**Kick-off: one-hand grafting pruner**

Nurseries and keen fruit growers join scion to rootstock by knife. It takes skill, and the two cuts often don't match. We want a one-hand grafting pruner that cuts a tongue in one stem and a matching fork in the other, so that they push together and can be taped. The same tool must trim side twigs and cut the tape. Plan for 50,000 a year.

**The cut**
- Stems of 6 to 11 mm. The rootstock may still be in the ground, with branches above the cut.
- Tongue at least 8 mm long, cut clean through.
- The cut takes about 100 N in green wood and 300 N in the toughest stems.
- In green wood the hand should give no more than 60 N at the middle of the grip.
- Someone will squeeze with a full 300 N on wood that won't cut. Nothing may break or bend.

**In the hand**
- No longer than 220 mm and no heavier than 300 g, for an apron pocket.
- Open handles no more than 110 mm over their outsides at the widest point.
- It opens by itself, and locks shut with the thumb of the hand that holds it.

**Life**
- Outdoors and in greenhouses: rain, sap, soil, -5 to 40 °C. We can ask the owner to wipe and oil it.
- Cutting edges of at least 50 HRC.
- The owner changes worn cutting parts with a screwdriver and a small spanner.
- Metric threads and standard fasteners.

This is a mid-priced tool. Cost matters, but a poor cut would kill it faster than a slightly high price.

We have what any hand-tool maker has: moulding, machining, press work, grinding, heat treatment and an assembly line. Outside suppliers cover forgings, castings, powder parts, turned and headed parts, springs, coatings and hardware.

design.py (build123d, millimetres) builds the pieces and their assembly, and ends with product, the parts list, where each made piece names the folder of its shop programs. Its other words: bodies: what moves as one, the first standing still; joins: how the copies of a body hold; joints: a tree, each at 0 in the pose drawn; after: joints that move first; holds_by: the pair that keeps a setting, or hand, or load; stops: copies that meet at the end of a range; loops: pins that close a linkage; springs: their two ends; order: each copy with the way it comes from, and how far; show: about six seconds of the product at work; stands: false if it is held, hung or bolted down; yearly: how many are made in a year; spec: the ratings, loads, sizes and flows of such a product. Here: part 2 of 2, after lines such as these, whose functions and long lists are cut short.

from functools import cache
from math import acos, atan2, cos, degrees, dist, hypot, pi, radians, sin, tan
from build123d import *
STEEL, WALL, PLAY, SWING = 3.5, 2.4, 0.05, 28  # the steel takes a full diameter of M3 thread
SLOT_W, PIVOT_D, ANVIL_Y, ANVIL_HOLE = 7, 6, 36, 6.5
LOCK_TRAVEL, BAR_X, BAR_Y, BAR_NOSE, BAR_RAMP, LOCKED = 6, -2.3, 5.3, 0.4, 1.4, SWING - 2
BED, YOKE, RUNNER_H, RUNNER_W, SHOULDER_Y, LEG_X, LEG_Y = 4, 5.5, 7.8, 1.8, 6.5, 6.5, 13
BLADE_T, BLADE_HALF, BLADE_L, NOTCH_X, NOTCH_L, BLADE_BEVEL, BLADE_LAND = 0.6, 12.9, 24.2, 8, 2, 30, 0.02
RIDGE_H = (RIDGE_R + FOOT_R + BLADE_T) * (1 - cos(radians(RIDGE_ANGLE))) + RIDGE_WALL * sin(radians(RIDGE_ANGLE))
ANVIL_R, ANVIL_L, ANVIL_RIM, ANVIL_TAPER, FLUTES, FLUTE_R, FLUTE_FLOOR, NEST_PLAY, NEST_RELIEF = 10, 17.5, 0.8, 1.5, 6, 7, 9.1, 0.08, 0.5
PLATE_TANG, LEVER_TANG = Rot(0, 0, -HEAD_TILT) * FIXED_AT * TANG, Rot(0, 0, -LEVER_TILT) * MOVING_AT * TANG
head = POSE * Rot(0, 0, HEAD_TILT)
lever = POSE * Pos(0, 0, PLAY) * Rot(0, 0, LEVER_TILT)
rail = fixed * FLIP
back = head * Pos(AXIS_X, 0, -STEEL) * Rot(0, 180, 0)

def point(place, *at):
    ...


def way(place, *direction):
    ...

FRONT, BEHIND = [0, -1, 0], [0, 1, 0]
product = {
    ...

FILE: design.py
    "order": [
        {"put": ["Frame plate-1"]},
        {"put": ["Serrated jaw-1"], "from": FRONT, "travel": 15},
        {"put": ["Jaw screw-1", "Jaw screw-2"], "from": BEHIND, "travel": 10},
        {"put": ["Fixed handle-1"], "from": way(head * PLATE_TANG, 1, 0, 0), "travel": 55},
        {"put": ["Handle screw-1", "Handle screw-2"], "from": FRONT, "travel": 15},
        {"put": ["Lock slider-1"], "from": way(rail, 0, 1, 0), "travel": 12},
        {"group": "lever", "steps": [
            {"put": ["Lever-1"]},
            {"put": ["Moving handle-1"], "from": way(lever * LEVER_TANG, 1, 0, 0), "travel": 55},
            {"put": ["Handle screw-3", "Handle screw-4"], "from": BEHIND, "travel": 15}]},
        {"put": ["@lever"], "from": FRONT, "travel": 25},
        {"put": ["Pivot bolt-1"], "from": BEHIND, "travel": 30},
        {"put": ["Pivot washer-1"], "from": FRONT, "travel": 15},
        {"put": ["Pivot nut-1"], "from": FRONT, "travel": 15},
        {"put": ["Return spring-1"], "from": FRONT, "travel": 20},  # it is squeezed short to pass the pegs
        {"put": ["Cover-1"], "from": way(head, 0, 1, 0), "travel": 90},
        {"put": [f"Cover screw-{k}" for k in range(1, 5)], "from": BEHIND, "travel": 22},
        {"put": ["Anvil-1"], "from": BEHIND, "travel": 22},
        {"put": ["Anvil screw-1"], "from": FRONT, "travel": 38},
        {"put": ["Anvil washer-1"], "from": BEHIND, "travel": 14},
        {"put": ["Anvil nut-1"], "from": BEHIND, "travel": 12},
        # The carrier goes in last, by the cover's open lower end: a blade is changed by taking out the drive screw, with cover and anvil left on
        {"group": "carrier", "steps": [
            {"put": ["Blade carrier-1"]},
            {"put": ["Profile blade-1"], "from": BEHIND, "travel": 15},
            {"put": ["Clamp strip-1", "Clamp strip-2"], "from": BEHIND, "travel": 15},
            {"put": [f"Blade screw-{k}" for k in range(1, 5)], "from": BEHIND, "travel": 18}]},
        {"put": ["@carrier"], "from": way(head, 0, -1, 0), "travel": 55},
        {"put": ["Drive bush-1"], "from": BEHIND, "travel": 25},
        {"put": ["Drive screw-1"], "from": BEHIND, "travel": 35},
        {"put": ["Drive nut-1"], "from": FRONT, "travel": 15},
    ],
    "show": [
        {"move": {"squeeze": SWING}, "seconds": 1.2},
        {"move": {"squeeze": 0}, "seconds": 0.8},
        {"move": {"squeeze": SWING}, "seconds": 1.2},
        {"move": {"lock": LOCK_TRAVEL}, "seconds": 0.7},
        {"move": {"squeeze": LOCKED}, "seconds": 0.4},
        {"move": {"squeeze": SWING}, "seconds": 0.4},
        {"move": {"lock": 0}, "seconds": 0.7},
        {"move": {"squeeze": 0}, "seconds": 1},
    ],
    "stands": False,
    "spec": {
        "size": [200, None, None],
        "grams": 255,
        "work": [{"drive": "squeeze", "by": "hand", "out": "stroke", "travel": 17, "newtons": 300}],
        "loads": [{"joint": "squeeze", "newtons": 300},  # a hand's full grip
                  {"joint": "lock", "newtons": 60},  # a firm push of the thumb
                  # that grip on a stem too hard to cut
                  {"on": "Anvil-1", "newtons": 720, "way": way(head, 0, 1, 0), "at": point(back, 0, ANVIL_Y - FLUTE_FLOOR, BED + BLADE_T + RIDGE_H / 2)}],
    },
}
